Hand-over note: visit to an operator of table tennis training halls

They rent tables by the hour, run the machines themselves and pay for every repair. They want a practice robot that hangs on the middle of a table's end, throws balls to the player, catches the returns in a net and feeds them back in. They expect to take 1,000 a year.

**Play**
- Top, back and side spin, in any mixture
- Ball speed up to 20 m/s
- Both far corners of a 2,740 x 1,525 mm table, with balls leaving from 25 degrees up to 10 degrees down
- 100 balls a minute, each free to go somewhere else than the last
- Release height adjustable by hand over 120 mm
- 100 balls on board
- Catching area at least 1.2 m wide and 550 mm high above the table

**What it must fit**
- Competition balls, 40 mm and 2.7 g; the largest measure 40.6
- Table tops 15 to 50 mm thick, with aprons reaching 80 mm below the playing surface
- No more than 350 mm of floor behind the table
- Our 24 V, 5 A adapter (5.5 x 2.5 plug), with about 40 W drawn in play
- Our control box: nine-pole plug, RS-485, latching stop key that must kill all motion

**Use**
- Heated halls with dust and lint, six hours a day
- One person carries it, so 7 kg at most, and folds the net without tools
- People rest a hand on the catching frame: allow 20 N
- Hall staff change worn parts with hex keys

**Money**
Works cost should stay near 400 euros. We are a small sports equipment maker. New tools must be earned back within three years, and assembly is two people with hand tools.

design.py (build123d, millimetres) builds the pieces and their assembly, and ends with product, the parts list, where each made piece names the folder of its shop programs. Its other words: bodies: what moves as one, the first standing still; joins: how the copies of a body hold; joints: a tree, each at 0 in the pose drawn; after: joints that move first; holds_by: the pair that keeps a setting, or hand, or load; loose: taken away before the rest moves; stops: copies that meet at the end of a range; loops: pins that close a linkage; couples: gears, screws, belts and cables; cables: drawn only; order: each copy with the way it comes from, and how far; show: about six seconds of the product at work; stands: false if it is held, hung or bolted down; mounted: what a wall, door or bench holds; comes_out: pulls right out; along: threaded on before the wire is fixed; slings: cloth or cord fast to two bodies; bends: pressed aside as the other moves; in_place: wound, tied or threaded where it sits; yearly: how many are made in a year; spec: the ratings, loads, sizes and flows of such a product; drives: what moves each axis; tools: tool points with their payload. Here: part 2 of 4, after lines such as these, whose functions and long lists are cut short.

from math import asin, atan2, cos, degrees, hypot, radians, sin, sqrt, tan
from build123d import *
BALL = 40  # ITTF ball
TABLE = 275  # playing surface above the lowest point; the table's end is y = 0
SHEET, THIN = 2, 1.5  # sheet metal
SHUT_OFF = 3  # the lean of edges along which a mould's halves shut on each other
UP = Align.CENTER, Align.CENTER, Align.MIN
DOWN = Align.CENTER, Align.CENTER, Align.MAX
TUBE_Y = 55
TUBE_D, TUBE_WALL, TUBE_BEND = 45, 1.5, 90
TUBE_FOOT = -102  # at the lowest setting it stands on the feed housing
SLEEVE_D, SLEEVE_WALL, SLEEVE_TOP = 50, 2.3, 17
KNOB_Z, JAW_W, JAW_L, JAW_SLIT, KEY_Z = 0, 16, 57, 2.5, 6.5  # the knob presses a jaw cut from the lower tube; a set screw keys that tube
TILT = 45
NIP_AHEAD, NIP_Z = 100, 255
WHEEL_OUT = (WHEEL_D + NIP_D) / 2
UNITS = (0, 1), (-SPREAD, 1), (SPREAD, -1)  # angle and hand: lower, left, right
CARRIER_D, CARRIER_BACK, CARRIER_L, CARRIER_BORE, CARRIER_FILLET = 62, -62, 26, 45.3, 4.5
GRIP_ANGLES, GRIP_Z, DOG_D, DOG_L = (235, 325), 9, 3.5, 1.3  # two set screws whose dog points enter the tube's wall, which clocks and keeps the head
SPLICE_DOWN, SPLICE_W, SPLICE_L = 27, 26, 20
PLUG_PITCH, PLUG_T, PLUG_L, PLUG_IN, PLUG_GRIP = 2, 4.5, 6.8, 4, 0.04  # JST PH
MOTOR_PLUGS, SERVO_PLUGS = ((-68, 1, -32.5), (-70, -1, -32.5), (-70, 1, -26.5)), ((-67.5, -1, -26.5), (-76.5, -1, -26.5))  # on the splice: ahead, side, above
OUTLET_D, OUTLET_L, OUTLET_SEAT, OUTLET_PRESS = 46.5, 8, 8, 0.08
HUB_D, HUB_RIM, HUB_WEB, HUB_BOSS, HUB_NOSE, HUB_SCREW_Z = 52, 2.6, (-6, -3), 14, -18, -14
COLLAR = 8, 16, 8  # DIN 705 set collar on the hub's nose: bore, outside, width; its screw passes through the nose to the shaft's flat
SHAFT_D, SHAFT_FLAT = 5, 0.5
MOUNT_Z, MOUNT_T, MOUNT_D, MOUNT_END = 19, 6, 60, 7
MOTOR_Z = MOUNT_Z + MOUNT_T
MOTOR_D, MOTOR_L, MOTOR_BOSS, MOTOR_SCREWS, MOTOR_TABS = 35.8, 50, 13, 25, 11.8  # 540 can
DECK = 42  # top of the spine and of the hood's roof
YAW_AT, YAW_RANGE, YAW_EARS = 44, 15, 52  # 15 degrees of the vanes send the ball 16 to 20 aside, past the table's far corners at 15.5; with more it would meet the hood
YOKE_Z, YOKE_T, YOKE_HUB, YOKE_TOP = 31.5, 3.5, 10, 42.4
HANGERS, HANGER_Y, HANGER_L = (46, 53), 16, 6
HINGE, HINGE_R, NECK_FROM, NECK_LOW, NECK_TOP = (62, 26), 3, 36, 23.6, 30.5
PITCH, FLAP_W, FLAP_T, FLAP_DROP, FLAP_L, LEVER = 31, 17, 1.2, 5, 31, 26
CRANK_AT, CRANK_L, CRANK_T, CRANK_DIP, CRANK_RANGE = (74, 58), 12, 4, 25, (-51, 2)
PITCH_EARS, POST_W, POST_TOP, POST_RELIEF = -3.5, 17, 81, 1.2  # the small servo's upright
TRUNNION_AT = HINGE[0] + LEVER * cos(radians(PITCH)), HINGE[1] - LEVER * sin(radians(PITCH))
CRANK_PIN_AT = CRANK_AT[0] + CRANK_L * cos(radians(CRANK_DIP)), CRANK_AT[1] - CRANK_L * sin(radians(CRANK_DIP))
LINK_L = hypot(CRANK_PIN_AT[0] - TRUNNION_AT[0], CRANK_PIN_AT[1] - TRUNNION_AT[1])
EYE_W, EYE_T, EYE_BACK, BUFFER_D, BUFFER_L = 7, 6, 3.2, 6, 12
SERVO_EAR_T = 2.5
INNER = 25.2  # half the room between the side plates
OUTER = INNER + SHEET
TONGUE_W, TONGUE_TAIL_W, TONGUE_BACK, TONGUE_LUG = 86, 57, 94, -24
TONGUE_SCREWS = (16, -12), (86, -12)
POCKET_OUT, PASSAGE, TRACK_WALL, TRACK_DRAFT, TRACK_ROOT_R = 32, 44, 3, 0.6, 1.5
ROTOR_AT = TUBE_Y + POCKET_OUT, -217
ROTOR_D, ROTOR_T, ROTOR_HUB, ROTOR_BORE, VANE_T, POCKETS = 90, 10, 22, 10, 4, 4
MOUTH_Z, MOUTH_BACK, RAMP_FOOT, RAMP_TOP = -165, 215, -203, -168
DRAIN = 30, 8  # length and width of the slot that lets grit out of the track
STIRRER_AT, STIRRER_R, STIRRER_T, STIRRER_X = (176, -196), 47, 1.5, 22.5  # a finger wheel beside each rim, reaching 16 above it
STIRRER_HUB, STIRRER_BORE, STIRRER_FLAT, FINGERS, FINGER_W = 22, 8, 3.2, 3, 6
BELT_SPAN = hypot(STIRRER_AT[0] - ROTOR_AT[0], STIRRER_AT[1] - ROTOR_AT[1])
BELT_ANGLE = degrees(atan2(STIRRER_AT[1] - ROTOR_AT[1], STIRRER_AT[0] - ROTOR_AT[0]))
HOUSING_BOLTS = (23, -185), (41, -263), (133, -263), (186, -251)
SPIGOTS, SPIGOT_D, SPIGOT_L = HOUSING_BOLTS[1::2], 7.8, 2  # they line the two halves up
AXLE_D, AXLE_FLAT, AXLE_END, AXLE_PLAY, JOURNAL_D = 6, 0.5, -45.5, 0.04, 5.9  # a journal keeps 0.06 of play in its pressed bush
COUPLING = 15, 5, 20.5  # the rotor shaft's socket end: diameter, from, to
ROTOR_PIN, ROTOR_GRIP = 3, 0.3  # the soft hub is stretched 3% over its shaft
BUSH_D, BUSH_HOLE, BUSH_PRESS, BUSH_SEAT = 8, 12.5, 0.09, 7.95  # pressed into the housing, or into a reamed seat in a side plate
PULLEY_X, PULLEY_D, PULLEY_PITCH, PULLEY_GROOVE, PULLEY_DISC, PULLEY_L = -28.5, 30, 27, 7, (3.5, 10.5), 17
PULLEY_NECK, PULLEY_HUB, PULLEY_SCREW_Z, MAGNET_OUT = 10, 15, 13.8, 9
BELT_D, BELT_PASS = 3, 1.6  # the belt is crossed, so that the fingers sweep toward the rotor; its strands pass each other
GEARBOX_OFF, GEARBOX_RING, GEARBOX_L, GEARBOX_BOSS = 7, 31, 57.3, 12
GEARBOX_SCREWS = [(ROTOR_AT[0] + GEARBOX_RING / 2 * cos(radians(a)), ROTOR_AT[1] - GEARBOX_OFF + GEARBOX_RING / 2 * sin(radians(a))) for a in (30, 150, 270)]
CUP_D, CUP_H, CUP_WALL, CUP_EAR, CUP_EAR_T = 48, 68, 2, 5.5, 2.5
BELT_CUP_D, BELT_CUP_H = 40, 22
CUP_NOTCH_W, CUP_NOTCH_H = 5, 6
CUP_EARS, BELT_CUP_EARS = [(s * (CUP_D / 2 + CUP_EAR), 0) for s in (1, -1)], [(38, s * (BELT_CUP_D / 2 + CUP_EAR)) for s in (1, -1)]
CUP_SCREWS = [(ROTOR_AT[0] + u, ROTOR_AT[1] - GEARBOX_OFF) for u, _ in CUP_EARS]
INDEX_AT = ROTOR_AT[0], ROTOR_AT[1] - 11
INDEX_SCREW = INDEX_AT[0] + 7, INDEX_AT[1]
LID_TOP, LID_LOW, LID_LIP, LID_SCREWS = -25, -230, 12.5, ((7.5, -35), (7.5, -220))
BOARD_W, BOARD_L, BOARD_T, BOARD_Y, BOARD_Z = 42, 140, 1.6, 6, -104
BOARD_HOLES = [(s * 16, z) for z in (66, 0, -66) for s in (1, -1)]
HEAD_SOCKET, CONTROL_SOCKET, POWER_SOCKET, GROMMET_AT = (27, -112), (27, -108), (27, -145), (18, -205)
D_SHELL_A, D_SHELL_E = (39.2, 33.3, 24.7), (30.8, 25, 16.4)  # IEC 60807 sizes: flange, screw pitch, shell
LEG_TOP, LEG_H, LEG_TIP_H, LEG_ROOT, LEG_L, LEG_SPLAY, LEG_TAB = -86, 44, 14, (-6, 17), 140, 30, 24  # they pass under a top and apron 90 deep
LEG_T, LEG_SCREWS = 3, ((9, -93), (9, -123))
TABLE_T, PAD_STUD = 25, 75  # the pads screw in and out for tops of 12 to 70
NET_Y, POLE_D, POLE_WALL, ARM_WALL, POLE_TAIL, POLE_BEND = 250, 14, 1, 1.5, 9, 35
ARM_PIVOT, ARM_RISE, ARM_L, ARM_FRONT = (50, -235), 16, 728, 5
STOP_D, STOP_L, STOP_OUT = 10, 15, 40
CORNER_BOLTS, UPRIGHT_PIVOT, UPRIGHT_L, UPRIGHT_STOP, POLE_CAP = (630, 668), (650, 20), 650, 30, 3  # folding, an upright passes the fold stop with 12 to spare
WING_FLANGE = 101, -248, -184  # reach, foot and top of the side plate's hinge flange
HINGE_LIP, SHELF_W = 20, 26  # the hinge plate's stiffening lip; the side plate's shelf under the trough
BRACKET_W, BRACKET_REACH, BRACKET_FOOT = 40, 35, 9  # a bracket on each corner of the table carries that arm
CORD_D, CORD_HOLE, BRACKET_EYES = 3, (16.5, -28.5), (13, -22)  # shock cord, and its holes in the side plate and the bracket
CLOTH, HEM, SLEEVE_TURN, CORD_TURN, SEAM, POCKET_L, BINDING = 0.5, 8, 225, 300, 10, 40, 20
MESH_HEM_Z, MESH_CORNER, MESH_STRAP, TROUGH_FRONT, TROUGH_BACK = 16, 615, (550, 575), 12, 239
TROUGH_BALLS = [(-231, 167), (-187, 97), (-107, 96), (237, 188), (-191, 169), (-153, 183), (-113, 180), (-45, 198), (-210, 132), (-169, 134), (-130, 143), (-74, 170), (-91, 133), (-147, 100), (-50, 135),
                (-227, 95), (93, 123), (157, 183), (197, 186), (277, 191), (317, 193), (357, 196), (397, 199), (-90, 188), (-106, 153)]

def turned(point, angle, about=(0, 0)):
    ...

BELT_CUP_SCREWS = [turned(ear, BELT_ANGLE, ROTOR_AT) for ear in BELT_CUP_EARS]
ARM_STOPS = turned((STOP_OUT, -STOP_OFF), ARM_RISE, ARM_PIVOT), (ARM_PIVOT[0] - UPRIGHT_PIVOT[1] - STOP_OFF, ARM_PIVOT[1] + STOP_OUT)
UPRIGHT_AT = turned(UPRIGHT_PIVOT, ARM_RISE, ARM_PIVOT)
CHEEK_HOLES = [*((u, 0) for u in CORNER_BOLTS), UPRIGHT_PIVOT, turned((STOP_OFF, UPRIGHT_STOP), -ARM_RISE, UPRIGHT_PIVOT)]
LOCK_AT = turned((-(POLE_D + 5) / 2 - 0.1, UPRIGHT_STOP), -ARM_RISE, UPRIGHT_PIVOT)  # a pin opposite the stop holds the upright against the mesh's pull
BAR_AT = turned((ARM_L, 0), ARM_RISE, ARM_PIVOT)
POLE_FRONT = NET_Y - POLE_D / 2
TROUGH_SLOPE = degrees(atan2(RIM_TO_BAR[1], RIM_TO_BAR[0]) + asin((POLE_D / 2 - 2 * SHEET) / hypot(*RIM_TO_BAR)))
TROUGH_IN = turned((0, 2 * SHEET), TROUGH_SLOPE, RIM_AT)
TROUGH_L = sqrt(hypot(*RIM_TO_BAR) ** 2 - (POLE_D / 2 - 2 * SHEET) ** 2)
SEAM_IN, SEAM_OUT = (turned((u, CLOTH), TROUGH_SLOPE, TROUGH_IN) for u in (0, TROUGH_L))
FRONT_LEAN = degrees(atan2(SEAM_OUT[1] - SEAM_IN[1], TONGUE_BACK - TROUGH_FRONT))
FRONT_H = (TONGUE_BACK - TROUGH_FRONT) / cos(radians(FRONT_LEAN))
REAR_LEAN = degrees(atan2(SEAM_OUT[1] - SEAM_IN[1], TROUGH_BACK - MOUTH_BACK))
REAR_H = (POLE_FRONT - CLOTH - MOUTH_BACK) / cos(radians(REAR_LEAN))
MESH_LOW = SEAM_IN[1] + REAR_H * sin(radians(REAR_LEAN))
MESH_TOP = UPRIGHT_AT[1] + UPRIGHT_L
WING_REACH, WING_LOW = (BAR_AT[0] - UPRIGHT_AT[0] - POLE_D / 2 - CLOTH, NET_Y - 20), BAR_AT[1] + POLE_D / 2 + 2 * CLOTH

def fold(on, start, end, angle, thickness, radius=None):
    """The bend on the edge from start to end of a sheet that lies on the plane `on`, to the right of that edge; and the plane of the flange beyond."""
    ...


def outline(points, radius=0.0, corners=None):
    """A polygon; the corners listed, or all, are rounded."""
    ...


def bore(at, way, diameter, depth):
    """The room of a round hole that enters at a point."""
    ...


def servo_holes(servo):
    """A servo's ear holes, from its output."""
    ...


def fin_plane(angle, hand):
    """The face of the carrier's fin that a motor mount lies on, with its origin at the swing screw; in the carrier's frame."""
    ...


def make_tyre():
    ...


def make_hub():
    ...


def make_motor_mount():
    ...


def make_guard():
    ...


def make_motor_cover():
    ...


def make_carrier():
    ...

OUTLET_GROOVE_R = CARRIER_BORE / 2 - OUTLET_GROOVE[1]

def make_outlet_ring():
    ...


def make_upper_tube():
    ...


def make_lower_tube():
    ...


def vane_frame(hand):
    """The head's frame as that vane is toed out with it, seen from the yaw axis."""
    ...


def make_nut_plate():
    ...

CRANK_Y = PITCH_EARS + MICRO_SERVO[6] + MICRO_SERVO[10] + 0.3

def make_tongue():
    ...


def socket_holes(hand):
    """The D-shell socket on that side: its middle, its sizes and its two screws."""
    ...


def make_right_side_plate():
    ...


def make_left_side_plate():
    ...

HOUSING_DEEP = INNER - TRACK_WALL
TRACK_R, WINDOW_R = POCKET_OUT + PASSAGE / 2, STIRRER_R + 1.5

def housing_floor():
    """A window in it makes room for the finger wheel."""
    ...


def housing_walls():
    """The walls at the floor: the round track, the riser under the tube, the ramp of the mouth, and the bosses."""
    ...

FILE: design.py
def housing_wall(plan):
    """A wall or boss of that plan, with draft; its root is rounded as far as the floor reaches."""
    with BuildPart() as wall:
        extrude(plan, HOUSING_DEEP)
        upright = draft(wall.faces() - wall.faces().filter_by(Plane.XY), Plane.XY.offset(HOUSING_DEEP), -TRACK_DRAFT)
        with Locations((*ROTOR_AT, HOUSING_DEEP)):
            Cylinder(MOUTH_BACK, TRACK_WALL, align=UP)
        underside = wall.faces().filter_by(Plane.XY).sort_by(Axis.Z)[1]
        fillet(underside.inner_wires()[0].edges(), TRACK_ROOT_R)
        extrude(housing_floor(), HOUSING_DEEP, dir=(0, 0, 1), mode=Mode.INTERSECT)
        add(upright)
    return wall.part


def feed_housing(hand):
    """Half of the ball track, 44 wide, parted on z = 0 and drawn for the right side."""
    with BuildPart() as half:
        for plan in housing_walls().faces():
            add(housing_wall(plan))
        with Locations(ROTOR_AT):  # the rotor's vanes pass through the riser's back, which strips the ball off
            Cone(ROTOR_D / 2 + 2.2, ROTOR_D / 2 + 2, ROTOR_T / 2 + 1.5, align=UP, mode=Mode.SUBTRACT)
        with Locations(STIRRER_AT):
            Cone(STIRRER_BORE / 2 + 0.55, STIRRER_BORE / 2 + 0.3, HOUSING_DEEP, align=UP, mode=Mode.SUBTRACT)
        with BuildSketch():
            with Locations((ROTOR_AT[0], ROTOR_AT[1] - TRACK_R)):
                Rectangle(DRAIN[0], 4 * TRACK_WALL)
        extrude(amount=DRAIN[1] / 2, taper=3, mode=Mode.SUBTRACT)
        with Locations(*SPIGOTS):
            if hand > 0:
                Cone(SPIGOT_D / 2 - 0.15, SPIGOT_D / 2, SPIGOT_L, align=DOWN)
            else:
                Cylinder(SPIGOT_D / 2 + 0.04, SPIGOT_L + 0.3, align=UP, mode=Mode.SUBTRACT)
        with BuildSketch(Plane.XY.offset(HOUSING_DEEP)):
            add(housing_floor())
            with Locations(ROTOR_AT):  # the right half centres on the gear motor's boss, the left one holds the far bush
                Circle((GEARBOX_BOSS + 0.1 if hand > 0 else BUSH_D - BUSH_PRESS) / 2, mode=Mode.SUBTRACT)
            with Locations(*(CUP_SCREWS if hand > 0 else [*BELT_CUP_SCREWS, INDEX_SCREW])):
                Circle(3.5, mode=Mode.SUBTRACT)
            if hand > 0:
                with Locations(*GEARBOX_SCREWS):
                    Circle(3.2, mode=Mode.SUBTRACT)
        extrude(amount=TRACK_WALL)
        with Locations(*[(*spot, -SPIGOT_L) for spot in HOUSING_BOLTS]):
            Cone(2.42, 2.15, INNER + SPIGOT_L, align=UP, mode=Mode.SUBTRACT)
    return half.part


def make_right_feed_housing():
    return feed_housing(1)


def make_left_feed_housing():
    return mirror(feed_housing(-1), Plane.XY)


def rotor_plan():
    with BuildSketch() as plan:
        Circle(ROTOR_HUB / 2)
        with PolarLocations(ROTOR_D / 4, POCKETS, 45):
            SlotOverall(ROTOR_D / 2, VANE_T)
        fillet([v for v in plan.vertices() if abs(hypot(v.X, v.Y) - ROTOR_HUB / 2) < 1e-4 and abs(v.Y) > 1e-4], 3)
    return plan.sketch


def make_rotor():
    """Four vanes of 95 Shore A, one ball between each two. A vane gives 0.3 N/mm: it lifts the column of balls, but bends past a ball caught on the ramp's foot."""
    with BuildPart() as rotor:
        extrude(rotor_plan(), ROTOR_T / 2, taper=1)
        mirror(about=Plane.XY)
        Hole((ROTOR_BORE - ROTOR_GRIP) / 2)
        add(bore((0, -ROTOR_HUB, 0), (0, 1, 0), ROTOR_PIN, 2 * ROTOR_HUB), mode=Mode.SUBTRACT)
    return rotor.part


SOCKET_FLOOR, COUPLING_SCREW_Z = COUPLING[1] + 0.5, 13
ROTOR_SHAFT_STEPS = [(JOURNAL_D, AXLE_END), (ROTOR_BORE - AXLE_PLAY, 0.5 - HOUSING_DEEP), COUPLING[:2]]  # each diameter and where it starts
PULLEY_FLAT = AXLE_D / 2 - AXLE_FLAT, AXLE_END, AXLE_END + 8


def make_rotor_shaft():
    """Z is the table's x."""
    with BuildPart() as shaft:
        for diameter, start in ROTOR_SHAFT_STEPS:
            with Locations((0, 0, start)):
                Cylinder(diameter / 2, COUPLING[2] - start, align=UP)
        chamfer([*shaft.edges().group_by(Axis.Z)[0], *shaft.edges().group_by(Axis.Z)[-1]], 0.4)
        with Locations((0, 0, SOCKET_FLOOR)):
            Cylinder(AXLE_D / 2 + 0.01, COUPLING[2], align=UP, mode=Mode.SUBTRACT)  # for the gear motor's 6 mm D shaft
        with Locations((0, *PULLEY_FLAT[:2])):
            Box(AXLE_D, 2, PULLEY_FLAT[2] - AXLE_END, align=(Align.CENTER, Align.MIN, Align.MIN), mode=Mode.SUBTRACT)
        add(bore((0, -ROTOR_BORE, 0), (0, 1, 0), ROTOR_PIN, 2 * ROTOR_BORE), mode=Mode.SUBTRACT)
        add(bore((0, 0, COUPLING_SCREW_Z), (0, 1, 0), 4, COUPLING[0]), mode=Mode.SUBTRACT)
    return shaft.part


def make_stirrer():
    """Springy fingers that sweep along a rim of the mouth and roll off the balls that bridge it. The second wheel is turned over, which staggers the two.
    Each finger tapers from the hub, so that it passes the ramp's edge root first and is led by it, however the wheel wobbles."""
    tip = STIRRER_R - FINGER_W / 2
    taper = degrees(asin((STIRRER_HUB - FINGER_W) / 2 / tip))
    edge = [turned((0, STIRRER_HUB / 2), -taper), turned((0, FINGER_W / 2), -taper, (tip, 0))]
    with BuildPart() as wheel:
        with BuildSketch() as plan:
            Circle(STIRRER_HUB / 2)
            with PolarLocations(0, FINGERS):
                add(outline([*edge, *[(x, -y) for x, y in edge[::-1]]]))
            with PolarLocations(tip, FINGERS):
                Circle(FINGER_W / 2)
            fillet([v for v in plan.vertices() if hypot(v.X, v.Y) < STIRRER_HUB], 5)
            with BuildSketch(mode=Mode.SUBTRACT):
                Circle(STIRRER_BORE / 2 + 0.05)
                with Locations((0, STIRRER_FLAT + 0.05)):
                    Rectangle(STIRRER_BORE, STIRRER_BORE, align=(Align.CENTER, Align.MIN), mode=Mode.SUBTRACT)
        extrude(amount=STIRRER_T)
    return wheel.part


STIRRER_SHOULDER, STIRRER_END = STIRRER_X + STIRRER_T + 0.1, -PULLEY_X


def make_stirrer_shaft():
    """Z is the table's x. Its flats for the wheels and the pulley stay out of the round journals."""
    with BuildPart() as shaft:
        with Locations((0, 0, AXLE_END)):
            Cylinder(JOURNAL_D / 2, STIRRER_END - AXLE_END, align=UP)
        chamfer(shaft.edges().filter_by(GeomType.CIRCLE), 0.4)
        Cylinder(STIRRER_BORE / 2, 2 * STIRRER_SHOULDER)
        with Locations(*[(0, STIRRER_FLAT, side * STIRRER_SHOULDER) for side in (1, -1)]):
            Box(STIRRER_BORE, 2, 2 * (STIRRER_SHOULDER - STIRRER_X), align=(Align.CENTER, Align.MIN, Align.CENTER), mode=Mode.SUBTRACT)
        with Locations((0, *PULLEY_FLAT[:2])):
            Box(AXLE_D, 2, PULLEY_FLAT[2] - AXLE_END, align=(Align.CENTER, Align.MIN, Align.MIN), mode=Mode.SUBTRACT)
    return shaft.part


GROOVE_R = 2
MAGNETS = [turned((MAGNET_OUT, 0), 45 + 360 / POCKETS * k) for k in range(POCKETS)]


def make_pulley():
    """For a 3 mm round belt. The one on the rotor takes the index magnets."""
    near, far = PULLEY_DISC
    with BuildPart() as pulley:
        with BuildSketch(Plane.XZ):
            add(outline([(AXLE_D / 2, 0), (PULLEY_NECK / 2, 0), (PULLEY_NECK / 2, near), (PULLEY_D / 2, near), (PULLEY_D / 2, far), (PULLEY_HUB / 2, far), (PULLEY_HUB / 2, PULLEY_L), (AXLE_D / 2, PULLEY_L)]))
            with Locations(((PULLEY_PITCH - BELT_D) / 2 + GROOVE_R, PULLEY_GROOVE)):
                Circle(GROOVE_R, mode=Mode.SUBTRACT)
                Rectangle(PULLEY_D, 2 * GROOVE_R, align=(Align.MIN, Align.CENTER), mode=Mode.SUBTRACT)
        revolve(axis=Axis.Z)
        for x, y in MAGNETS:
            add(bore((x, y, near), (0, 0, 1), 4.1, 2), mode=Mode.SUBTRACT)
        add(bore((0, 0, PULLEY_SCREW_Z), (0, 1, 0), 4, PULLEY_HUB), mode=Mode.SUBTRACT)
    return pulley.part


def cup_body(span, diameter, height, ears, wall=0.0):
    """A round or long cover with two ears, or with a wall the room in it."""
    with BuildPart() as cup:
        with BuildSketch():
            with Locations((span / 2, 0)):
                SlotCenterToCenter(span, diameter - 2 * wall) if span else Circle(diameter / 2 - wall)
        extrude(amount=height - wall, taper=1.5)
        fillet(cup.edges().group_by(Axis.Z)[-1], 4 - wall)
        if not wall:
            with BuildSketch():
                SlotCenterPoint((Vector(ears[0]) + Vector(ears[1])) / 2, ears[0], 9)
            extrude(amount=CUP_EAR_T)
    return cup.part


def cup_notch():
    """The notch for the leads, seen from the side."""
    top, foot = CUP_NOTCH_W / 2, CUP_NOTCH_W / 2 + CUP_NOTCH_H * tan(radians(SHUT_OFF))
    return outline([(-foot, 0), (foot, 0), (top, CUP_NOTCH_H), (-top, CUP_NOTCH_H)], 1.5, (2, 3))


def cup(span, diameter, height, ears):
    with BuildPart() as cover:
        add(cup_body(span, diameter, height, ears))
        add(cup_body(span, diameter, height, ears, CUP_WALL), mode=Mode.SUBTRACT)
        with Locations(*ears):
            Hole(3.4 / 2)
        with BuildSketch(Plane.XZ):  # a notch for the leads in each side
            add(cup_notch())
        extrude(amount=diameter, both=True, mode=Mode.SUBTRACT)
    return cover.part


def make_feed_motor_cover():
    return cup(0, CUP_D, CUP_H, CUP_EARS)


def make_belt_cover():
    return cup(BELT_SPAN, BELT_CUP_D, BELT_CUP_H, BELT_CUP_EARS)


def make_board_lid():
    """X runs against the table's x, Y is its z. It closes the base's front and carries the board."""
    half, length = INNER - 2 * THIN, LID_TOP - LID_LOW
    with BuildPart() as lid:
        with BuildSketch():
            add(outline([(-half, LID_LOW), (half, LID_LOW), (half, LID_TOP), (-half, LID_TOP)]))
            with Locations(*[(x, BOARD_Z + z) for x, z in BOARD_HOLES]):
                Circle(4.2 / 2, mode=Mode.SUBTRACT)  # clinch standoffs
            with Locations((0, LID_LOW + 26)):
                with GridLocations(0, 7, 1, 5):
                    SlotOverall(26, 3, mode=Mode.SUBTRACT)  # vents
        extrude(amount=THIN)
        for side in (1, -1):
            bend, lip = fold(Plane.XY, *[(side * half, z) for z in (LID_TOP, LID_LOW)[::side]], 90, THIN)
            add(bend)
            with BuildSketch(lip):
                add(outline([(0, 0), (length, 0), (length, LID_LIP - 2 * THIN), (0, LID_LIP - 2 * THIN)], 2, (2, 3)))
                with Locations(*[(LID_TOP - z if side > 0 else z - LID_LOW, y + 2) for y, z in LEG_SCREWS]):
                    RectangleRounded(11, 20, 4, mode=Mode.SUBTRACT)  # passes the legs' nuts
            extrude(amount=THIN)
            for y, z in LID_SCREWS:
                add(bore((side * INNER, z, y), (-side, 0, 0), 4.2, THIN), mode=Mode.SUBTRACT)  # clinch nuts
    return lid.part


def make_main_board():
    with BuildPart() as board:
        with BuildSketch():
            Rectangle(BOARD_W, BOARD_L)
            with Locations(*BOARD_HOLES):
                Circle(3.2 / 2, mode=Mode.SUBTRACT)
        extrude(amount=BOARD_T)
    return board.part


def leg_folds():
    """The leg's splay, and the tab at its tip: each as a bend and the plane beyond it."""
    splay = fold(Plane.XY, (LEG_ROOT[0], LEG_TOP - LEG_H), (LEG_ROOT[0], LEG_TOP - 2 * LEG_T), LEG_SPLAY, LEG_T)
    top = LEG_H - 2 * LEG_T
    return splay, fold(splay[1], (top, LEG_L), (top, LEG_L - LEG_TAB), 90, LEG_T)


PAD_ON_TAB = LEG_TAB / 2, 11


def make_right_leg():
    """Reaches under the table and bears on it through a pad."""
    (splay, shank), (bend, tab) = leg_folds()
    top, low = LEG_H - 2 * LEG_T, LEG_TOP - LEG_H
    with BuildPart() as leg:
        with BuildSketch():
            add(outline([(LEG_ROOT[0], low), (LEG_ROOT[1], low), (LEG_ROOT[1], LEG_TOP), (LEG_ROOT[0] + 9, LEG_TOP), (LEG_ROOT[0] + 6, low + top), (LEG_ROOT[0], low + top)], 3, (1, 2, 3)))
            with Locations(*LEG_SCREWS):
                Circle(5.3 / 2, mode=Mode.SUBTRACT)
        extrude(amount=LEG_T)
        add(splay)
        with BuildSketch(shank):
            add(outline([(0, 0), (top, 0), (top, LEG_L), (top - LEG_TIP_H, LEG_L), (0, 10)], 3, (3,)))
        extrude(amount=LEG_T)
        add(bend)
        with BuildSketch(tab):
            add(outline([(0, 0), (LEG_TAB, 0), (LEG_TAB, 2 * PAD_ON_TAB[1]), (0, 2 * PAD_ON_TAB[1])], 8, (2, 3)))
            with Locations(PAD_ON_TAB):
                Circle(8.7 / 2, mode=Mode.SUBTRACT)  # clinch nut
        extrude(amount=LEG_T)
    return leg.part


def make_left_leg():
    return mirror(make_right_leg(), Plane.XY)


# ---------------------------------------------------------------- net


def make_net_arm():
    """X runs from the pivot along the arm; the corner bar turns off toward -Y."""
    with BuildPart() as arm:
        with BuildLine() as path:
            FilletPolyline((-POLE_TAIL, 0), (ARM_L, 0), (ARM_L, ARM_FRONT - NET_Y), radius=POLE_BEND)
        with BuildSketch(Plane.YZ.offset(-POLE_TAIL)):
            Circle(POLE_D / 2)
            Circle(POLE_D / 2 - ARM_WALL, mode=Mode.SUBTRACT)
        sweep(path=path.wire())
        for along in (0, *CORNER_BOLTS):
            add(bore((along, -POLE_D, 0), (0, 1, 0), 5.2, 2 * POLE_D), mode=Mode.SUBTRACT)
    return arm.part


def make_upright():
    with BuildPart() as pole:
        with Locations((0, 0, -POLE_TAIL)):
            Cylinder(POLE_D / 2, UPRIGHT_L + POLE_TAIL, align=UP)
        Hole(POLE_D / 2 - POLE_WALL)
        add(bore((0, -POLE_D, 0), (0, 1, 0), 5.2, 2 * POLE_D), mode=Mode.SUBTRACT)
    return pole.part


def make_hinge_plate():
    """Ties both arm pivots together behind the base; its lip takes a push on the arms fore and aft."""
    reach, foot, top = WING_FLANGE
    half = [(reach, foot), (reach, foot + 24), (OUTER + 22, top)]
    with BuildPart() as plate:
        with BuildSketch():
            add(outline([*half, *[(-x, z) for x, z in half[::-1]]], 4, range(1, 5)))
            with Locations(*[(side * x, z) for x, z in (ARM_PIVOT, *ARM_STOPS) for side in (1, -1)]):
                Circle(6.4 / 2, mode=Mode.SUBTRACT)  # clinch nuts
        extrude(amount=SHEET)
        bend, lip = fold(Plane.XY, (reach, foot), (-reach, foot), -90, SHEET)
        add(bend)
        with BuildSketch(lip):
            add(outline([(0, 0), (2 * reach, 0), (2 * reach, HINGE_LIP - SHEET), (0, HINGE_LIP - SHEET)], 6, (2, 3)))
        extrude(amount=SHEET)
    return plate.part


def make_corner_bracket():
    """Y is the table's z. It is screwed to the end of a corner bar and lies on the table's corner."""
    half, low = BRACKET_W / 2, BAR_AT[1] - BRACKET_FOOT
    with BuildPart() as bracket:
        with BuildSketch():
            add(outline([(-half, -SHEET), (-half, BRACKET_EYES[1] - 6), (-BRACKET_FOOT, low), (BRACKET_FOOT, low), (half, BRACKET_EYES[1] - 6), (half, -SHEET)], 5, range(1, 5)))
            with Locations((0, BAR_AT[1])):
                Circle(5.3 / 2, mode=Mode.SUBTRACT)
            with Locations(*[(side * BRACKET_EYES[0], BRACKET_EYES[1]) for side in (1, -1)]):
                Circle(CORD_D / 2 + 1, mode=Mode.SUBTRACT)
        extrude(amount=SHEET)
        bend, foot = fold(Plane.XY, (-half, -SHEET), (half, -SHEET), 90, SHEET)
        add(bend)
        with BuildSketch(foot):
            add(outline([(0, 0), (BRACKET_W, 0), (BRACKET_W, BRACKET_REACH), (0, BRACKET_REACH)], 8, (2, 3)))
        extrude(amount=SHEET)
    return bracket.part


def make_corner_cheek():
    """Two of these hold an upright on its arm."""
    (inner, _), (outer, _), pivot, stop = CHEEK_HOLES
    with BuildPart() as cheek:
        with BuildSketch():
            add(outline([(inner - 10, -8), (outer + 10, -8), (stop[0] + 9, stop[1] + 8), (LOCK_AT[0] - 7, LOCK_AT[1] + 11), (inner - 10, 5)], 5))
            with Locations(*CHEEK_HOLES):
                Circle(5.3 / 2, mode=Mode.SUBTRACT)
            with Locations(LOCK_AT):
                Circle(5.25 / 2, mode=Mode.SUBTRACT)
        extrude(amount=SHEET)
    return cheek.part


# Cloth is drawn to its seam lines


def cloth_loop(start, end):
    """A closed sleeve on that edge: round a pole, back to the panel, and along it for the seam."""
    width, lean = hypot(end[0] - start[0], end[1] - start[1]), radians(SLEEVE_TURN - 180)
    run = (POLE_D / 2 * (1 + cos(lean)) - (1 + CLOTH) * (1 - cos(lean)) - 0.1) / sin(lean)
    wrap, tail = fold(Plane.XY, start, end, -SLEEVE_TURN, CLOTH, POLE_D / 2)
    turn, seam = fold(tail, (0, run), (width, run), SLEEVE_TURN - 180, CLOTH, 1)
    return [wrap, Solid.make_box(width, run, CLOTH, tail), turn, Solid.make_box(width, SEAM, CLOTH, seam)]


def make_back_mesh():
    """X across, Y up; a sleeve at each side goes over an upright, and a strap holds its foot down to each arm."""
    side = UPRIGHT_AT[0]
    strap = [turned((along, 0), ARM_RISE, ARM_PIVOT) for along in MESH_STRAP]
    inner, outer = ((x - (MESH_LOW - z) * tan(radians(ARM_RISE)), MESH_LOW) for x, z in strap)
    half = [inner, *strap, outer, (MESH_CORNER, MESH_LOW), (MESH_CORNER + 10, MESH_HEM_Z), (side, MESH_HEM_Z), (side, MESH_TOP)]
    with BuildPart() as mesh:
        extrude(outline([*half, *[(-x, z) for x, z in half[::-1]]]), CLOTH)
        for hand in (1, -1):
            add(cloth_loop(*[(hand * side, z) for z in (MESH_TOP, MESH_HEM_Z)[::hand]]))
            add(cloth_loop(*[(hand * x, z) for x, z in strap[::-hand]]))
    return mesh.part


def make_pole_pocket():
    """Webbing sewn over the top of a sleeve: the net hangs by it on the upright's cap."""
    half = POLE_D / 2 + CLOTH - 1
    with BuildPart() as pocket:
        with BuildSketch():
            Rectangle(BINDING, 2 * half)
        extrude(amount=CLOTH)
        for side in (1, -1):
            bend, leg = fold(Plane.XY, (-side * BINDING / 2, side * half), (side * BINDING / 2, side * half), -90, CLOTH, 1)
            add(bend)
            with BuildSketch(leg):
                Rectangle(BINDING, POCKET_L, align=(Align.MIN, Align.MIN))
            extrude(amount=CLOTH)
    return pocket.part


def make_binding():
    """Tape sewn along the trough's rear edge."""
    with BuildPart() as tape:
        with BuildSketch():
            Rectangle(2 * MESH_CORNER, BINDING, align=(Align.CENTER, Align.MAX))
        extrude(amount=2 * CLOTH)
    return tape.part


def make_side_mesh():
    """From an upright down to the table's corner. Its foot is free, but for an elastic loop that is unhooked before the upright is folded."""
    reach = hypot(*WING_REACH)
    with BuildPart() as wing:
        with BuildSketch():
            add(outline([(0, MESH_HEM_Z), (12, MESH_HEM_Z), (30, WING_LOW), (reach, WING_LOW), (reach, WING_LOW + 25), (15, MESH_TOP), (0, MESH_TOP)]))
            with Locations((reach - HEM, WING_LOW + HEM)):
                Circle(CORD_D / 2 + 1, mode=Mode.SUBTRACT)
        extrude(amount=CLOTH)
    return wing.part


def make_right_trough():
    """The trough's floor, falling to the feeder's mouth; X runs up the slope. A sleeve takes the corner bar; the other end is drawn taut and taped to the side plate's shelf."""
    with BuildPart() as floor:
        extrude(outline([(0, TONGUE_BACK), (TROUGH_L, TROUGH_FRONT), (TROUGH_L, TROUGH_BACK), (0, MOUTH_BACK)]), CLOTH)
        add(cloth_loop((TROUGH_L, NET_Y - POLE_BEND - 5), (TROUGH_L, TROUGH_FRONT + 8)))
    return floor.part


def make_left_trough():
    return mirror(make_right_trough(), Plane.YZ)


CORD_RUN = OUTER + 12, BAR_AT[0] - BRACKET_W


def make_trough_front():
    """X across, Y up the slope from the feeder's mouth. One hem is taped to the side plate; the top one takes a shock cord, which holds it against the table's end."""
    edge, taped = OUTER + CLOTH + 1, FRONT_H - 3 * HEM
    with BuildPart() as panel:
        extrude(outline([(edge, (edge - SEAM_IN[0]) * FRONT_H / (SEAM_OUT[0] - SEAM_IN[0])), (SEAM_OUT[0], FRONT_H), (CORD_RUN[0], FRONT_H), (edge, taped), (edge, HEM)]), CLOTH)
        add(fold(Plane.XY, *[(x, FRONT_H) for x in CORD_RUN], CORD_TURN, CLOTH, CORD_D / 2 + 0.1)[0])
        bend, hem = fold(Plane.XY, (edge, HEM), (edge, taped), -90, CLOTH, 1)
        add(bend)
        with BuildSketch(hem):
            Rectangle(taped - HEM, HEM, align=(Align.MIN, Align.MIN))
        extrude(amount=CLOTH)
    return panel.part


def make_trough_back():
    """X across, Y up the slope from the feeder's mouth to the mesh."""
    seam = (TROUGH_BACK - MOUTH_BACK) / cos(radians(REAR_LEAN)) * (MESH_CORNER - SEAM_IN[0]) / (SEAM_OUT[0] - SEAM_IN[0])
    half = [(SEAM_IN[0], 0), (MESH_CORNER, seam), (MESH_CORNER, REAR_H)]
    with BuildPart() as panel:
        extrude(outline([*half, *[(-x, y) for x, y in half[::-1]]]), CLOTH)
    return panel.part


# ---------------------------------------------------------------- bought parts

HEADS = {"ISO7380": {2.5: (4.7, 1.4), 3: (5.7, 1.65), 4: (7.6, 2.2), 5: (9.5, 2.75)}, "ISO4762": {2: (3.8, 2), 4: (7, 4), 5: (8.5, 5)}}
NUTS = {3: (5.5, 4), 5: (8, 6.2), 6: (10, 3), 12: (14, 4.3)}  # across flats and height; M3 and M5 are lock nuts, the others thin nuts
CLINCH_NUTS = {3: (4.2, 6.3, 1.5), 4: (5.4, 7.9, 2), 5: (6.4, 8.7, 2), 6: (8.7, 11, 4)}


def screw(standard, thread, length):
    head, height = HEADS[standard][thread]
    with BuildPart() as part:
        Cylinder(head / 2, height, align=UP)
        fillet(part.edges().group_by(Axis.Z)[-1], 0.4 if standard == "ISO4762" else 0.7 * height)
        Cylinder(thread / 2, length, align=DOWN)
        chamfer(part.edges().group_by(Axis.Z)[0], 0.12 * thread)
        with BuildSketch(Plane.XY.offset(height)):
            RegularPolygon(thread * (0.4 if standard == "ISO4762" else 0.3), 6, major_radius=False)
        extrude(amount=-0.6 * height, mode=Mode.SUBTRACT)
    return part.part


def set_screw(thread, length):
    with BuildPart() as part:
        Cylinder(thread / 2, length, align=DOWN)
        chamfer(part.edges().group_by(Axis.Z)[0], 0.12 * thread)
        with BuildSketch():
            RegularPolygon(thread / 4, 6, major_radius=False)
        extrude(amount=-thread / 2, mode=Mode.SUBTRACT)
    return part.part


def make_carrier_set_screw():
    with BuildPart() as part:
        add(set_screw(5, 8 - DOG_L))
        with Locations((0, 0, DOG_L - 8)):
            Cylinder(DOG_D / 2, DOG_L, align=DOWN)
    return part.part


def nut(thread, full=None):
    flats, height = NUTS[thread][0], full or NUTS[thread][1]
    with BuildPart() as part:
        with BuildSketch():
            RegularPolygon(flats / 2, 6, major_radius=False)
        extrude(amount=height * (0.7 if thread <= 5 and not full else 1))
        Cylinder(0.45 * flats, height, align=UP)
        Hole(thread / 2)
    return part.part


def clinch_nut(thread):
    shank, body, height = CLINCH_NUTS[thread]
    with BuildPart() as part:
        Cylinder(body / 2, height, align=UP)
        Cylinder(shank / 2, 0.9, align=DOWN)
        Hole(thread / 2)
    return part.part


def sleeve(outside, inside, length):
    """A spacer, standoff or washer."""
    with BuildPart() as part:
        Cylinder(outside / 2, length, align=UP)
        Hole(inside / 2)
    return part.part


def pin(diameter, length):
    with BuildPart() as part:
        Cylinder(diameter / 2, length, align=UP)
        chamfer(part.edges().filter_by(GeomType.CIRCLE), 0.3 if length > 2 else 0.15)
    return part.part


def spring_pin(diameter, length, wall):
    with BuildPart() as part:
        Cylinder(diameter / 2, length, align=DOWN)
        chamfer(part.edges().filter_by(GeomType.CIRCLE), wall, wall / 2)
        Hole(diameter / 2 - wall)
        Box(0.36, diameter, length, align=(Align.CENTER, Align.MAX, Align.MAX), mode=Mode.SUBTRACT)
    return part.part


def make_collar():
    with BuildPart() as collar:
        Cylinder(COLLAR[1] / 2, COLLAR[2])
        chamfer(collar.edges().filter_by(GeomType.CIRCLE), 0.5)
        Hole(COLLAR[0] / 2)
        add(bore((0, 0, 0), (0, 1, 0), 4, COLLAR[1]), mode=Mode.SUBTRACT)
    return collar.part


def make_wheel_motor():
    with BuildPart() as motor:
        Cylinder(MOTOR_D / 2, MOTOR_L - 7, align=DOWN)
        fillet(motor.edges().group_by(Axis.Z)[-1], 0.9)
        Cylinder(MOTOR_D / 2 - 2, MOTOR_L, align=DOWN)  # end cap
        Cylinder(MOTOR_BOSS / 2, MOTOR_L + 3, align=DOWN)  # rear bearing
        Cylinder(MOTOR_BOSS / 2, 4.5, align=UP)
        Cylinder(SHAFT_D / 2 + 0.02, 24, mode=Mode.SUBTRACT)
        with Locations((0, MOTOR_TABS, -MOTOR_L), (0, -MOTOR_TABS, -MOTOR_L)):
            Box(3.6, 0.4, 5, align=DOWN)  # terminals
        with GridLocations(MOTOR_SCREWS, 0, 2, 1):
            Cylinder(3 / 2, 5, align=DOWN, mode=Mode.SUBTRACT)
        with Locations((0, MOTOR_D / 2, -12), (0, -MOTOR_D / 2, -12)):
            Box(12.5, 4, 12, mode=Mode.SUBTRACT)  # cooling windows
    return motor.part


def d_shaft(diameter, inside, length, flat):
    with BuildPart() as shaft:
        with Locations((0, 0, -inside)):
            Cylinder(diameter / 2 - 0.01, inside + length, align=UP)
        chamfer(shaft.edges().group_by(Axis.Z)[-1], 0.3)
        with Locations((0, diameter / 2 - SHAFT_FLAT, length)):
            Box(diameter, diameter, flat, align=(Align.CENTER, Align.MIN, Align.MAX), mode=Mode.SUBTRACT)
    return shaft.part


def make_feed_motor():
    with BuildPart() as motor:
        with Locations((0, -GEARBOX_OFF)):
            Cylinder(37 / 2, 26.5, align=DOWN)  # gearbox
            Cylinder(34.5 / 2, GEARBOX_L, align=DOWN)
            fillet(motor.edges().group_by(Axis.Z)[0], 2)
            Cylinder(5, GEARBOX_L + 2.5, align=DOWN)
            with PolarLocations(GEARBOX_RING / 2, 6, 30):
                Cylinder(3 / 2, 5, align=DOWN, mode=Mode.SUBTRACT)
            with Locations((11, 0, -GEARBOX_L), (-11, 0, -GEARBOX_L)):
                Box(0.5, 3, 6, align=DOWN)  # terminals
        Cylinder(GEARBOX_BOSS / 2, 6, align=UP)
        Cylinder(AXLE_D / 2 + 0.03, 12, mode=Mode.SUBTRACT)
    return motor.part


def servo_case(servo):
    length, width, ears, _, _, hole, up, down, axis, collar, collar_h, spline, *_ = servo
    with BuildPart() as case:
        with BuildSketch(Plane.XY.offset(-down)):
            with Locations((axis - length / 2, 0)):
                RectangleRounded(length, width, 1)
        extrude(amount=up + down)
        with BuildSketch():
            with Locations((axis - length / 2, 0)):
                RectangleRounded(ears, width, 1.5)
            with Locations(*servo_holes(servo)):
                Circle(hole / 2, mode=Mode.SUBTRACT)
        extrude(amount=SERVO_EAR_T)
        with Locations((0, 0, up)):
            Cylinder(collar / 2, collar_h, align=UP)
            with Locations((-0.6 * collar, 0)):
                Cylinder(width / 4, collar_h, align=UP)
        with Locations((0, 0, up + collar_h)):
            Hole(spline / 2 + 0.05, 5)
    return case.part


def servo_output(servo):
    up, collar_h, spline, spline_h, thread = servo[6], *servo[10:]
    with BuildPart() as output:
        with Locations((0, 0, up + collar_h + spline_h)):
            Cylinder(spline / 2, spline_h + 4.9, align=DOWN)  # spline teeth
            Hole(thread / 2, 5)
    return output.part


def make_bush():
    with BuildPart() as bush:
        Cylinder(BUSH_D / 2, 3, align=DOWN)
        chamfer(bush.edges().group_by(Axis.Z)[0], 0.3)
        Cylinder(6, 1, align=UP)
        Hole(AXLE_D / 2 + 0.01)
    return bush.part

def make_belt():
    """Its origin is where the strands cross."""
    lean = degrees(asin(PULLEY_PITCH / BELT_SPAN))
    near = Vector(turned((0, PULLEY_PITCH / 2), -lean, (-BELT_SPAN / 2, 0)))
    with BuildPart() as belt:
        for side in (1, -1):
            start = Vector(near.X, side * near.Y)
            with BuildLine() as strand:
                Spline(start, (0, 0, side * BELT_PASS), -start, tangents=(-start, -start))
            with BuildSketch(Plane(start, z_dir=start)):
                Circle(BELT_D / 2)
            sweep(path=strand.wire())
            with BuildSketch(Plane(near * side, z_dir=near)):
                Circle(BELT_D / 2)
            revolve(axis=Axis((-side * BELT_SPAN / 2, 0, 0), (0, 0, 1)), revolution_arc=180 + 2 * lean)
    return belt.part


def make_index_switch():
    with BuildPart() as switch:
        Box(8, 7, 3.2, align=UP)
        with BuildSketch():
            with Locations((-4, 0)):
                SlotCenterToCenter(6, 5)
        extrude(amount=1.2)
        with Locations((INDEX_AT[0] - INDEX_SCREW[0], 0)):
            Hole(2.2 / 2)
    return switch.part


def make_star_knob():
    with BuildPart() as knob:
        with BuildSketch(Plane.XY.offset(10)) as star:
            Circle(16)
            with PolarLocations(18, 7):
                Circle(4.8, mode=Mode.SUBTRACT)
            fillet(star.vertices(), 1.9)
        extrude(amount=11)
        fillet(knob.faces().sort_by(Axis.Z)[-1].edges(), 1)
        Cylinder(6, 10, align=UP)
        Cylinder(6 / 2, 16, align=DOWN)
        chamfer(knob.edges().group_by(Axis.Z)[0], 0.4)
    return knob.part


def make_table_pad():
    with BuildPart() as pad:
        with Locations((0, 0, -11)):
            Cylinder(12.5, 4, align=UP)
            fillet(pad.edges().group_by(Axis.Z)[-1], 1.6)
            Cone(9, 6, 7, align=UP)
        with BuildSketch():
            RegularPolygon(6, 6, major_radius=False)
        extrude(amount=-5)
        Cylinder(6 / 2, PAD_STUD, align=UP)
        chamfer(pad.edges().group_by(Axis.Z)[-1], 0.6)
    return pad.part


def d_shell(length, more=0.0):
    half, lean = length / 2 + more, 0.7
    return outline([(-3.95 - more, -half), (3.95 + more, lean - half), (3.95 + more, half - lean), (-3.95 - more, half)], 2 + more)


def d_socket(shell):
    flange, pitch, length = shell
    with BuildPart() as socket:
        with BuildSketch():
            RectangleRounded(12.5, flange, 1)
            with GridLocations(0, pitch, 1, 2):
                Circle(3.1 / 2, mode=Mode.SUBTRACT)
        extrude(amount=1)
        extrude(d_shell(length), 7)
        with BuildSketch():
            RectangleRounded(10.8, length + 1.8, 2)
        extrude(amount=-4.5)
        with GridLocations(2.8, 0, 2, 1):
            Box(1.6, length - 4, 9, align=DOWN)  # rows of solder cups
    return socket.part


def make_head_plug():
    flange, _, length = D_SHELL_A
    with BuildPart() as plug:
        extrude(d_shell(length, 0.5), 6)
        extrude(d_shell(length, -0.02), 6, mode=Mode.SUBTRACT)
        with Locations((0, 0, 6)):
            Box(15, flange, 26, align=UP)
        fillet(plug.edges().group_by(Axis.Z)[-1], 3)
        add(bore((0, 0, 22), (0, 1, 0), 10, flange / 2 + 6))  # the cable leaves sideways
    return plug.part


def make_power_socket():
    with BuildPart() as socket:
        Cylinder(13.8 / 2, 2, align=UP)
        chamfer(socket.edges().group_by(Axis.Z)[-1], 0.5)
        Cylinder(12 / 2, 14, align=DOWN)
        with BuildSketch(Plane.XY.offset(2)):
            Circle(6.3 / 2)
            Circle(2.45 / 2, mode=Mode.SUBTRACT)
        extrude(amount=-10, mode=Mode.SUBTRACT)
        with GridLocations(0, 8, 1, 2):
            Box(2.2, 0.4, 18.5, align=DOWN)  # solder tags
    return socket.part


def make_grommet():
    with BuildPart() as grommet:
        with BuildSketch(Plane.XZ):
            add(outline([(2.3, -1.5), (5, -1.5), (5, 0), (3.5, 0), (3.5, SHEET), (5, SHEET), (5, SHEET + 1.5), (2.3, SHEET + 1.5)], 0.7, (0, 1, 6, 7)))
        revolve(axis=Axis.Z)
    return grommet.part


def lead_plug(poles, grip=0.0):
    with BuildPart() as plug:
        Box(poles * PLUG_PITCH + 1.8 - grip, PLUG_T - grip, PLUG_L, align=UP)
        chamfer(plug.edges().filter_by(Axis.Z).group_by(Axis.Y)[-1], 1)  # its key
    return plug.part


def plug_seat(ahead, side, above):
    """The floor of a socket in the splice, in the head's frame."""
    return Plane((ahead, side * (SPLICE_W / 2 - PLUG_IN), above), x_dir=(1, 0, 0), z_dir=(0, side, 0)).location


SPLICE_ON_HEAD = Plane.YZ.offset(CARRIER_BACK).location * Pos(0, -SPLICE_DOWN, 0) * Rot(180, 0, 0)


def make_harness_splice():
    with BuildPart() as splice:
        with Locations((0, 2.5, 0)):
            Box(SPLICE_W, 13, SPLICE_L, align=UP)
        fillet(splice.edges().filter_by(Axis.Z), 1)
        Hole(3.4 / 2)
        for poles, seats in ((2, MOTOR_PLUGS), (3, SERVO_PLUGS)):
            with Locations(*[SPLICE_ON_HEAD.inverse() * plug_seat(*seat) for seat in seats]):
                add(lead_plug(poles, PLUG_GRIP), mode=Mode.SUBTRACT)
    return splice.part


def make_upright_cap():
    with BuildPart() as cap:
        Cylinder(POLE_D / 2, POLE_CAP, align=UP)
        fillet(cap.edges().group_by(Axis.Z)[-1], 2)
        Cylinder(POLE_D / 2 - POLE_WALL + 0.02, 10, align=DOWN)
        Cylinder(POLE_D / 2 - POLE_WALL - 1.5, 10, align=DOWN, mode=Mode.SUBTRACT)
    return cap.part


def make_arm_insert():
    with BuildPart() as insert:
        Cylinder(POLE_D / 2 - ARM_WALL + 0.02, 12, align=DOWN)
        chamfer(insert.edges().group_by(Axis.Z)[0], 0.6)
        Hole(5 / 2)
    return insert.part


def make_lock_pin():
    with BuildPart() as lock:
        Cylinder(5 / 2, 26, align=DOWN)  # its sprung ball, just past the 20 mm grip
        chamfer(lock.edges().group_by(Axis.Z)[0], 0.75)
        Cylinder(8 / 2, 2, align=UP)
        Box(3, 4, 10, align=UP)
        with Locations(Pos(0, 0, 17.5) * Rot(90, 0, 0)):
            Torus(10.25, 0.75)
    return lock.part


def make_ball():
    with BuildPart() as ball:
        Sphere(BALL / 2)
        Sphere(BALL / 2 - 0.5, mode=Mode.SUBTRACT)
    return ball.part


# ---------------------------------------------------------------- where everything stands


def facing(at, way, across=None):
    """A place whose Z points that way."""
    return Plane(at, x_dir=across, z_dir=way).location


def flank(x, hand=1):
    """The plane x across the base, with X along the table's y and Y up; Z points to that hand."""
    return lambda y=0, z=0, angle=0: BASE * Plane.YZ.offset(hand * x).location * Pos(y, z) * Rot(0, 0, angle) * (FLIP if hand < 0 else Pos())


HANDS = 1, -1  # right, left
FLIP, ON_EDGE = Rot(0, 180, 0), Rot(90, 0, 0)
BASE = Pos(0, 0, TABLE)
HEAD = BASE * Pos(0, TUBE_Y - NIP_AHEAD, NIP_Z) * Rot(-TILT, 0, 0) * Rot(0, 0, -90)
CARRIER = HEAD * Plane.YZ.offset(CARRIER_BACK).location
FINS = [CARRIER * fin_plane(angle, hand).location for angle, hand in UNITS]
WHEELS = [CARRIER * Rot(0, 0, angle) * facing((0, -WHEEL_OUT, -CARRIER_BACK), (hand, 0, 0), (0, 0, -hand)) for angle, hand in UNITS]
MOUNTS = [wheel * (Pos(0, 0, MOUNT_Z) if hand > 0 else Pos(0, 0, MOTOR_Z) * FLIP) for wheel, (_, hand) in zip(WHEELS, UNITS)]
MOTORS = [wheel * Pos(0, 0, MOTOR_Z) * FLIP for wheel in WHEELS]
SPLICE = HEAD * SPLICE_ON_HEAD
YAW_SERVO = HEAD * Pos(YAW_AT, 0, YAW_EARS + SERVO_EAR_T) * Rot(180, 0, 0)
PITCH_SERVO = HEAD * facing((CRANK_AT[0], PITCH_EARS, CRANK_AT[1]), (0, 1, 0), (0, 0, -1))
CRANK = HEAD * facing((CRANK_AT[0], CRANK_Y, CRANK_AT[1]), (0, 1, 0), (1, 0, 0)) * Rot(0, 0, CRANK_DIP)
FLAP_HINGE = HEAD * Pos(HINGE[0], 0, HINGE[1])
FLAP = FLAP_HINGE * Rot(0, PITCH, 0) * Pos(0, 0, -FLAP_DROP)
LINK = HEAD * Pos(TRUNNION_AT[0], 0, TRUNNION_AT[1]) * Rot(0, degrees(asin((CRANK_PIN_AT[0] - TRUNNION_AT[0]) / LINK_L)), 0)
EYE = LINK * Pos(0, 0, LINK_L)
VANES = [HEAD * Pos(YAW_AT, 0) * vane_frame(hand) for hand in HANDS]
HANGER_SPOTS = [vane * Pos(ahead, hand * HANGER_Y, YOKE_Z) for vane, hand in zip(VANES, HANDS) for ahead in HANGERS]
ROTOR, STIRRER = flank(0)(*ROTOR_AT, -45), flank(0)(*STIRRER_AT, 45)
PULLEYS = [shaft * Pos(0, 0, PULLEY_X) * FLIP for shaft in (ROTOR, STIRRER)]
FEED_MOTOR = flank(OUTER)(*ROTOR_AT) * FLIP
LID = BASE * facing((0, 0, 0), (0, 1, 0), (-1, 0, 0))
BOARD = LID * Pos(0, BOARD_Z, BOARD_Y)
TAB = (flank(OUTER)() * leg_folds()[1][1].location * Pos(*PAD_ON_TAB)).position
PAD_SEATS = [Pos(hand * TAB.X, TAB.Y, TAB.Z) for hand in HANDS]
ARMS = [BASE * facing((hand * ARM_PIVOT[0], NET_Y, ARM_PIVOT[1]), (0, -hand, 0), (hand * cos(radians(ARM_RISE)), 0, sin(radians(ARM_RISE)))) for hand in HANDS]
UPRIGHTS = [BASE * Pos(hand * UPRIGHT_AT[0], NET_Y, UPRIGHT_AT[1]) for hand in HANDS]
FRONT_SLOPE = BASE * Pos(0, TONGUE_BACK, SEAM_IN[1]) * Rot(180 - FRONT_LEAN, 0, 0)
TROUGH_FRONTS = [FRONT_SLOPE, FRONT_SLOPE * Pos(0, 0, CLOTH) * FLIP]
REAR_SLOPE = BASE * Pos(0, MOUTH_BACK, SEAM_IN[1]) * Rot(REAR_LEAN, 0, 0)
BAR_ENDS = [BASE * facing((hand * BAR_AT[0], ARM_FRONT, BAR_AT[1]), (0, -1, 0)) for hand in HANDS]
BRACKETS = [BASE * Pos(hand * BAR_AT[0], ARM_FRONT, 0) * ON_EDGE for hand in HANDS]
WING_ANGLE = degrees(atan2(WING_REACH[1], WING_REACH[0]))
WINGS = [BASE * Pos(hand * (UPRIGHT_AT[0] + POLE_D / 2 + CLOTH), NET_Y, 0) * Rot(0, 0, hand * (90 - WING_ANGLE) - 90) * ON_EDGE * Pos(0, 0, -CLOTH * (hand > 0)) for hand in HANDS]


def through_net(x, z):
    """A bolt's line through the net's frame: the origin is on the poles' front, Z points to the rear."""
    return BASE * facing((x, POLE_FRONT, z), (0, 1, 0))


def ball_places():
    """Each ball lies on the trough's floor or on the balls before it."""
    spots = []
    for x, y in TROUGH_BALLS:
        floor = TROUGH_IN[1] + (abs(x) - TROUGH_IN[0]) * tan(radians(TROUGH_SLOPE)) + (BALL / 2 + CLOTH) / cos(radians(TROUGH_SLOPE))
        spots.append((x, y, max([floor, *(w + sqrt(BALL ** 2 - (x - u) ** 2 - (y - v) ** 2) for u, v, w in spots if hypot(x - u, y - v) < BALL)])))
    return [BASE * Pos(*spot) for spot in spots]


ARM_PINS, OPEN_STOPS, FOLD_STOPS = ([through_net(hand * x, z) for hand in HANDS] for x, z in (ARM_PIVOT, *ARM_STOPS))
CORNER_PINS = [through_net(hand * x, z) for hand in HANDS for x, z in (turned(hole, ARM_RISE, ARM_PIVOT) for hole in CHEEK_HOLES)]
PIVOT_PINS, FIXED_PINS = [*ARM_PINS, *CORNER_PINS[2::4]], [*OPEN_STOPS, *(place for n, place in enumerate(CORNER_PINS) if n % 4 != 2)]
LOCKS = [through_net(hand * x, z) * Pos(0, 0, STOP_L + SHEET) for hand in HANDS for x, z in [turned(LOCK_AT, ARM_RISE, ARM_PIVOT)]]
TUBE_PINS = [*ARM_PINS, *CORNER_PINS[:3], *CORNER_PINS[4:7]]
NET_STOPS = [*OPEN_STOPS, *FOLD_STOPS, *CORNER_PINS[3::4]]

if __name__ == "__main__":
    tyre, hub, mount, guard, motor_cover, motor = make_tyre(), make_hub(), make_motor_mount(), make_guard(), make_motor_cover(), make_wheel_motor()
    motor_shaft, pulley, bush, grommet, nut_plate = d_shaft(SHAFT_D, 11.9, MOTOR_Z - HUB_NOSE, 10), make_pulley(), make_bush(), make_grommet(), make_nut_plate()
    pad, arm, upright, cheek, side_mesh, trough_front = make_table_pad(), make_net_arm(), make_upright(), make_corner_cheek(), make_side_mesh(), make_trough_front()
    upright_cap, arm_insert, bracket, pocket, lock_pin = make_upright_cap(), make_arm_insert(), make_corner_bracket(), make_pole_pocket(), make_lock_pin()
    stirrer, buffer, motor_plug, servo_plug = make_stirrer(), sleeve(BUFFER_D, 3, BUFFER_L), lead_plug(2), lead_plug(3)
    m2x4, m2x5, m2p5x10 = screw("ISO4762", 2, 4), screw("ISO4762", 2, 5), screw("ISO7380", 2.5, 10)
    m3x5, m3x6, m3x8, m3x10, m3x14, m3x25 = (screw("ISO7380", 3, length) for length in (5, 6, 8, 10, 14, 25))
    m4x10, m4x12, m5x8, m5x10 = screw("ISO7380", 4, 10), screw("ISO7380", 4, 12), screw("ISO7380", 5, 8), screw("ISO7380", 5, 10)
    m4x60, m5x12, m5x25, m5x30 = screw("ISO4762", 4, 60), screw("ISO4762", 5, 12), screw("ISO7380", 5, 25), screw("ISO7380", 5, 30)
    grub4, long_grub4, grub5, collar = set_screw(4, 5), set_screw(4, 6), make_carrier_set_screw(), make_collar()
    nut3, lock_nut3, nut5, nut6, clinch3, clinch4, clinch5, clinch6 = nut(3, 2.4), nut(3), nut(5), nut(6), clinch_nut(3), clinch_nut(4), clinch_nut(5), clinch_nut(6)
    dowel8, dowel12, magnet, ball = pin(3, 8), pin(3, 12), pin(4, 2), make_ball()
    short_standoff, long_standoff, hanger, hinge_spacer = sleeve(4.2, 3, BOARD_Y), sleeve(4.2, 3, YAW_EARS - DECK), sleeve(6, 3.2, HANGER_L), sleeve(6, 3.2, 4)
    washer, stop = sleeve(10, 5.3, STOP_L - POLE_D), sleeve(STOP_D, 5.3, STOP_L)
    assembly = Compound(children=[
        BASE * make_tongue(),  # Tongue-1
        flank(INNER)() * make_right_side_plate(),  # Right side plate-1
        flank(-INNER)() * make_left_side_plate(),  # Left side plate-1
        *[flank(OUTER, hand)(*spot) * m4x10 for hand in HANDS for spot in TONGUE_SCREWS],  # Tongue screw
        flank(0)() * make_right_feed_housing(),  # Right feed housing-1
        flank(0)() * make_left_feed_housing(),  # Left feed housing-1
        *[flank(OUTER, -1)(*spot) * m4x60 for spot in HOUSING_BOLTS],  # Housing bolt
        *[flank(OUTER)(*spot) * clinch4 for spot in HOUSING_BOLTS],  # Housing nut
        *[place * bush for place in (flank(INNER, -1)(*ROTOR_AT), *(flank(INNER, hand)(*STIRRER_AT) * FLIP for hand in HANDS[::-1]))],  # Bush
        FEED_MOTOR * make_feed_motor(),  # Feed motor-1
        ROTOR * Pos(0, 0, OUTER) * FLIP * d_shaft(AXLE_D, 5.9, 21, 14),  # Feed motor shaft-1
        *[flank(INNER)(*spot) * FLIP * m3x6 for spot in GEARBOX_SCREWS],  # Gearbox screw
        ROTOR * make_rotor_shaft(),  # Rotor shaft-1
        ROTOR * make_rotor(),  # Rotor-1
        ROTOR * facing((0, AXLE_D / 2 - AXLE_FLAT + 5, COUPLING_SCREW_Z), (0, 1, 0)) * grub4,  # Rotor set screw-1
        ROTOR * facing((0, 10, 0), (0, 1, 0)) * spring_pin(ROTOR_PIN, 20, 0.6),  # Rotor pin-1
        STIRRER * make_stirrer_shaft(),  # Stirrer shaft-1
        *[STIRRER * turn * Pos(0, 0, STIRRER_X) * stirrer for turn in (Pos(), FLIP)],  # Stirrer
        *[place * pulley for place in PULLEYS],  # Pulley
        *[place * facing((0, AXLE_D / 2 - AXLE_FLAT + 5, PULLEY_SCREW_Z), (0, 1, 0)) * grub4 for place in PULLEYS],  # Pulley set screw
        *[PULLEYS[0] * Pos(x, y, PULLEY_DISC[0]) * magnet for x, y in MAGNETS],  # Index magnet
        flank(PULLEY_X - PULLEY_GROOVE)(*ROTOR_AT, BELT_ANGLE) * Pos(BELT_SPAN / 2, 0) * make_belt(),  # Belt-1
        flank(OUTER, -1)(*INDEX_AT) * make_index_switch(),  # Index switch-1
        flank(OUTER + 1.2, -1)(*INDEX_SCREW) * m2x4,  # Index screw-1
        flank(OUTER)(ROTOR_AT[0], ROTOR_AT[1] - GEARBOX_OFF) * make_feed_motor_cover(),  # Feed motor cover-1
        flank(OUTER, -1)(*ROTOR_AT, BELT_ANGLE + 180) * make_belt_cover(),  # Belt cover-1
        *[flank(OUTER + CUP_EAR_T, hand)(*spot) * m3x6 for hand, spots in zip(HANDS, (CUP_SCREWS, BELT_CUP_SCREWS)) for spot in spots],  # Feeder cover screw
        *[flank(INNER, hand)(*spot) * FLIP * clinch3 for hand, spots in zip(HANDS, (CUP_SCREWS, BELT_CUP_SCREWS)) for spot in spots],  # Feeder cover nut
        *[flank(INNER, hand)(*GROMMET_AT) * grommet for hand in HANDS],  # Grommet
        LID * make_board_lid(),  # Board lid-1
        *[BOARD * Pos(x, y, -BOARD_Y) * short_standoff for x, y in BOARD_HOLES],  # Board standoff
        BOARD * make_main_board(),  # Main board-1
        *[BOARD * Pos(x, y, BOARD_T) * m3x5 for x, y in BOARD_HOLES],  # Board screw
        *[flank(OUTER, hand)(*spot) * m3x5 for hand in HANDS for spot in LID_SCREWS],  # Lid screw
        *[flank(INNER - THIN, hand)(*spot) * FLIP * clinch3 for hand in HANDS for spot in LID_SCREWS],  # Lid nut
        flank(OUTER)(*HEAD_SOCKET) * d_socket(D_SHELL_A),  # Head socket-1
        flank(OUTER, -1)(*CONTROL_SOCKET) * d_socket(D_SHELL_E),  # Control socket-1
        *[flank(OUTER + 1, hand)(*spot) * m3x6 for hand in HANDS for spot in socket_holes(hand)[2]],  # Socket screw
        *[flank(INNER, hand)(*spot, 90) * FLIP * nut3 for hand in HANDS for spot in socket_holes(hand)[2]],  # Socket nut
        flank(OUTER + 1)(*HEAD_SOCKET) * make_head_plug(),  # Head plug-1
        flank(OUTER, -1)(*POWER_SOCKET) * make_power_socket(),  # Power socket-1
        flank(-INNER)(*POWER_SOCKET) * nut(12),  # Power socket nut-1
        flank(OUTER)() * make_right_leg(),  # Right leg-1
        flank(-OUTER)() * make_left_leg(),  # Left leg-1
        *[flank(INNER, hand)(*spot) * FLIP * clinch5 for hand in HANDS for spot in LEG_SCREWS],  # Leg nut
        *[flank(OUTER + LEG_T, hand)(*spot) * m5x8 for hand in HANDS for spot in LEG_SCREWS],  # Leg screw
        *[seat * clinch6 for seat in PAD_SEATS],  # Pad nut
        *[seat * Pos(0, 0, -LEG_TOP - TABLE_T - 11) * FLIP * pad for seat in PAD_SEATS],  # Table pad
        *[seat * Pos(0, 0, -LEG_T) * FLIP * nut6 for seat in PAD_SEATS],  # Pad lock nut
        BASE * Pos(0, TUBE_Y, MOUTH_Z) * make_lower_tube(),  # Lower tube-1
        BASE * facing((SLEEVE_D / 2 - SLEEVE_WALL + 0.5 + 12, TUBE_Y, KEY_Z), (1, 0, 0)) * set_screw(4, 12),  # Tube set screw-1
        BASE * facing((0, TUBE_Y + SLEEVE_D / 2 + 16, KNOB_Z), (0, 1, 0)) * make_star_knob(),  # Star knob-1
        BASE * Pos(0, TUBE_Y, TUBE_FOOT) * make_upper_tube(),  # Upper tube-1
        CARRIER * make_carrier(),  # Carrier-1
        *[CARRIER * Rot(0, 0, angle) * facing((TUBE_D / 2 + 8 - DOG_L, 0, GRIP_Z), (1, 0, 0)) * grub5 for angle in GRIP_ANGLES],  # Carrier set screw
        CARRIER * Pos(0, 0, CARRIER_L) * make_outlet_ring(),  # Outlet ring-1
        CARRIER * Rot(0, 0, GRIP_ANGLES[1]) * facing((OUTLET_GROOVE_R + 8, 0, CARRIER_L - OUTLET_SEAT / 2), (1, 0, 0)) * set_screw(3, 8),  # Outlet set screw-1
        SPLICE * make_harness_splice(),  # Harness splice-1
        SPLICE * Pos(0, 0, SPLICE_L) * m3x25,  # Splice screw-1
        *[HEAD * plug_seat(*seat) * motor_plug for seat in MOTOR_PLUGS],  # Motor plug
        *[HEAD * plug_seat(*seat) * servo_plug for seat in SERVO_PLUGS],  # Servo plug
        *[fin * Pos(0, 0, MOUNT_T) * m5x12 for fin in FINS],  # Swing screw
